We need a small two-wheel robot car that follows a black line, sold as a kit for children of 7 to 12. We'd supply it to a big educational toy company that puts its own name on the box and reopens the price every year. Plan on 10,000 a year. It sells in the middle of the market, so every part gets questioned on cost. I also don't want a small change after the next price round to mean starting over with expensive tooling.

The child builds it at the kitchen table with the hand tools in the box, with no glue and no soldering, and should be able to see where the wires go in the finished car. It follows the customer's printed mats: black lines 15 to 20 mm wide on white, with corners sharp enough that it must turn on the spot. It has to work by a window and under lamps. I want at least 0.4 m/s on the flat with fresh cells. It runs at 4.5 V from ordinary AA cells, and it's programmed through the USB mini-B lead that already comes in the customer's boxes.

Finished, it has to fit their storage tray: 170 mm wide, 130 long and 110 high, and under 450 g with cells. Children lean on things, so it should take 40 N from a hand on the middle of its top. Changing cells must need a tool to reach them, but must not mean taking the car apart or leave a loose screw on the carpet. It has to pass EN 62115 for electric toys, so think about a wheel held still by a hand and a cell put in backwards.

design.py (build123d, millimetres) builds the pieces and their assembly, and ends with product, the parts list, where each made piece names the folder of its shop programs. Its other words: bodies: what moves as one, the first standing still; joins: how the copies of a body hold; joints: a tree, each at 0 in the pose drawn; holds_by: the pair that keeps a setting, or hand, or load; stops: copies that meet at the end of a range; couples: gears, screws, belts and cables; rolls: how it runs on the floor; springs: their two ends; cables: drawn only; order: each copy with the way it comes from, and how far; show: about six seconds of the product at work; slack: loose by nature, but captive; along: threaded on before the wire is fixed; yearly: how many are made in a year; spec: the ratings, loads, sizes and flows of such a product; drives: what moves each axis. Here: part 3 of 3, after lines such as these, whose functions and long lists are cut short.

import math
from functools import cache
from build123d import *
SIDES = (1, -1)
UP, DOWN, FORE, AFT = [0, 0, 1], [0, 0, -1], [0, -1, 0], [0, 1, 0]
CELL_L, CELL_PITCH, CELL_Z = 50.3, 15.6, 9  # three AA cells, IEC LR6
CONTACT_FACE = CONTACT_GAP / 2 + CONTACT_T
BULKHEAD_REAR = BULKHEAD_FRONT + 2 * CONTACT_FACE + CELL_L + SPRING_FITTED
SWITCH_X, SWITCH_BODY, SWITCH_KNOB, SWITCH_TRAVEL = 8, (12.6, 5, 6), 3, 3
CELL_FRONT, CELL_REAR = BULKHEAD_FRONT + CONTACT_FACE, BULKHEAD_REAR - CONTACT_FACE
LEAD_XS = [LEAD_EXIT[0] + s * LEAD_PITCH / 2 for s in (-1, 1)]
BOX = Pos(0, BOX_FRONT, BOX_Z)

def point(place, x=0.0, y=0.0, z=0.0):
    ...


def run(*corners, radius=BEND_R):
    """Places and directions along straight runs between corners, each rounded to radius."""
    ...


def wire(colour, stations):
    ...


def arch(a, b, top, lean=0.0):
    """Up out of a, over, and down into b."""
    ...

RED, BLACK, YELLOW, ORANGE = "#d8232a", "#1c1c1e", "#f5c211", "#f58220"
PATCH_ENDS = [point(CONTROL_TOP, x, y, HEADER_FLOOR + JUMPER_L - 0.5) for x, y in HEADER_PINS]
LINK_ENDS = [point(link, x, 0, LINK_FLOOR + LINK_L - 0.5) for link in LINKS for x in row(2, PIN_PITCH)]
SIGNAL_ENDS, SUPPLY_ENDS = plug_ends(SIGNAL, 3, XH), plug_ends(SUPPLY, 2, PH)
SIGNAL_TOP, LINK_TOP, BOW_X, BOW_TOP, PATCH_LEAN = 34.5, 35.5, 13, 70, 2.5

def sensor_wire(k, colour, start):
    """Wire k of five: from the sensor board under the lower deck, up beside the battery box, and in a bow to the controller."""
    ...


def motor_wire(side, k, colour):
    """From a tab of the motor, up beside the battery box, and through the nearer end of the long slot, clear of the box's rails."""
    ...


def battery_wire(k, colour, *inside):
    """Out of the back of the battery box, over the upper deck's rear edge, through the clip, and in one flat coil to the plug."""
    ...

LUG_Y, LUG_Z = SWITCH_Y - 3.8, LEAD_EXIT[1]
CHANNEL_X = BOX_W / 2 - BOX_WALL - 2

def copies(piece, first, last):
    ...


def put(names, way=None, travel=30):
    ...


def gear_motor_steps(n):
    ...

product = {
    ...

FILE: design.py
    # Battery rail: three AA cells, 4.5 V, 0.5 A running and 1.6 A with both motors stalled; through the slide switch, which stops the drives, and the XH plug (3 A) to a 1.5 A fuse and the bridges.
    # Logic rail: 3.3 V, 0.04 A and 0.18 A in a flash, from a regulator behind 5 V, which come from USB or from a step-up converter on the battery rail.
    # The converter works from 2 V up; both motors starting on cells of 1.15 V and 0.3 ohm leave it 2.2 V.
    # Motors: one transistor bridge each (4 A; it drives or coasts), by a red and a black wire to the PH motor plug (2 A). There are no brakes, encoders or fans.
    # A stalled motor takes 0.85 A: the processor reads that on a shunt and stops it, and failing that the motor's own resettable fuse (holds 0.25 A, trips at 0.5) does.
    # When the car is pushed with its switch off, the motors feed the battery rail; a Zener diode (5.6 V, 5 W) clamps it there.
    # Bridge inputs: four patch wires from the processor's headers.
    # Receivers: three analogue inputs with their pull-ups, by the sensor harness; its other two wires bring ground and the emitters' switched 3.3 V, 0.14 A for a tenth of the time, which the red and black links pass on.
    "cables": [
        *[wire(colour, arch(PATCH_ENDS[a], PATCH_ENDS[b], top, PATCH_LEAN)) for colour, a, b, top in ((BLACK, 0, 6, 97), (RED, 1, 7, 95.5), (YELLOW, 2, 4, 93.5), (ORANGE, 3, 5, 91.5))],
        wire(BLACK, arch(SIGNAL_ENDS[0], LINK_ENDS[3], LINK_TOP)),
        wire(RED, run(SIGNAL_ENDS[1], *[(p.X, p.Y, LINK_TOP - 2) for p in (SIGNAL_ENDS[1], LINK_ENDS[2])], LINK_ENDS[2])),
        *[sensor_wire(k, colour, start) for k, (colour, start) in enumerate(zip((RED, YELLOW, YELLOW, RED, BLACK), (*LINK_ENDS[:2], SIGNAL_ENDS[2], *SUPPLY_ENDS)))],
        *[motor_wire(side, k, colour) for side in SIDES for k, colour in enumerate((BLACK, RED))],
        wire(RED, run(*[point(BOX, *p) for p in ((-CELL_PITCH + 2, BULKHEAD_REAR + CONTACT_FACE + 0.7, LUG_Z), (-1, BULKHEAD_REAR + CONTACT_FACE + 0.9, LUG_Z), (SWITCH_X - 2.5, LUG_Y, LUG_Z))])),
        battery_wire(0, RED, (SWITCH_X + 2.5, LUG_Y, LUG_Z), (LEAD_XS[0], LUG_Y - 0.5, LUG_Z)),
        battery_wire(1, BLACK, (CELL_PITCH + 2.5, CELL_FRONT + 0.3, LUG_Z), (CHANNEL_X - 0.5, CELL_FRONT + 4, LUG_Z + 1.9), (CHANNEL_X - 0.5, BULKHEAD_REAR - 6, LUG_Z + 1.9), (CHANNEL_X + 0.6, BULKHEAD_REAR, LUG_Z + 0.8), (LEAD_XS[1], LUG_Y, LUG_Z)),
    ],
    "order": [
        *gear_motor_steps(1), *gear_motor_steps(2),
        {"group": "caster", "steps": [put("Caster cup-1"), put("Caster ball-1", UP), put("Caster seat-1", UP)]},
        *[{"group": f"contact {n}", "steps": [put(contact), put(f"Contact spring-{n}", way, 10)]} for n, contact, way in ((1, "Bridge contact-1", AFT), (2, "Bridge contact-2", FORE), (3, "End contact-1", AFT))],
        {"group": "lid", "steps": [put("Battery lid-1"), put("Lid screw-1", UP), put("Lid retainer-1", DOWN, 10)]},
        {"group": "battery", "steps": [put("Battery box-1"), put("Lid insert-1", UP), *[put(f"@contact {n}", UP) for n in (1, 2, 3)], put("End contact-2", UP), put(["Switch body-1", "Switch slider-1"], UP),
                                       put(copies("Cell", 1, 3), UP), put("@lid", UP)]},
        {"group": "sensors", "steps": [put("Sensor board-1"), put(["Signal socket-1", "Supply socket-1", *copies("Link header", 1, 2)], AFT), put([*copies("Side hood", 1, 2), "Centre hood-1"], FORE),
                                       put([*copies("Side receiver", 1, 2), "Centre receiver-1", *copies("Emitter", 1, 2)], FORE), put("Supply plug-1", AFT, 10), put("Sensor bracket-1", AFT),
                                       put(copies("Sensor screw", 1, 2), FORE), put(copies("Sensor nut", 1, 2), AFT, 6)]},
        {"group": "controller", "steps": [put("Controller-1"), put([*copies("Patch header", 1, 4), "USB socket-1"], UP), put(["Front strip-1", *copies("Side strip", 1, 2), "Sensor socket-1", "Motor socket-1", "Battery socket-1"], DOWN)]},
        {"group": "top", "steps": [put("Upper deck-1"), put(copies("Board post", 1, 4), UP), put(copies("Board screw", 1, 4), DOWN), put("Cable clip-1", UP), put("Clip screw-1", UP), put("Clip nut-1", DOWN)]},
        put("Motor cradle-1"),
        *[step for n, s in enumerate(SIDES, 1) for step in (
            put(f"@gearbox {n}", [s, 0, 0]), put(copies("Washer", 2 * n + 11, 2 * n + 12), [s, 0, 0], 10), put(copies("Motor screw", 2 * n - 1, 2 * n), [s, 0, 0]), put(f"@motor {n}", AFT), put(f"Motor strap-{n}", AFT))],
        put("Lower deck-1", DOWN), put(copies("Cradle screw", 1, 4), UP), put(copies("Washer", 9, 12), DOWN, 10), put(copies("Cradle nut", 1, 4), DOWN, 10),
        put("@caster", DOWN), put(copies("Caster screw", 1, 2), UP),
        put("@sensors", DOWN), put([*copies("Bracket screw", 1, 2), "Wing screw-1"], UP), put("Signal plug-1", UP), put(["Link plug-1", "Link plug-3"], UP), put(["Link plug-2", "Link plug-4"], UP),
        put(copies("Standoff", 1, 4), UP), put(copies("Washer", 1, 4), DOWN, 10), put(copies("Deck screw", 1, 4), DOWN, 10),
        # The sensor and motor plugs are passed up through their slots as the upper deck comes down.
        put("@top", UP), put(copies("Washer", 5, 8), UP), put(copies("Deck screw", 5, 8), UP),
        put("@controller", UP), put(copies("Board screw", 5, 8), UP), put(["Sensor plug-1", "Motor plug-1"], AFT, 10),
        put(copies("Patch plug", 1, 8)[::2], UP), put(copies("Patch plug", 1, 8)[1::2], UP),
        *[put(piece, [s, 0, 0]) for n, s in enumerate(SIDES, 1) for piece in (f"@wheel {n}", f"Wheel screw-{n}")],
        # To change the cells: lift the lead from its clip, press the latch down, draw the box out to the rear on its lead, which stays plugged in, and undo the lid's captive screw.
        put("@battery", AFT, 80), put("Battery plug-1", AFT, 10),
    ],
    "show": [{"light": True, "seconds": 0.5}, {"move": {"roll": 160}, "seconds": 2}, {"move": {"roll": 90}, "seconds": 1.2}, {"move": {"roll": 300}, "seconds": 2.3}],
    "spec": {"grams": 345, "volts": 4.5, "size": [150, None, None]},
}
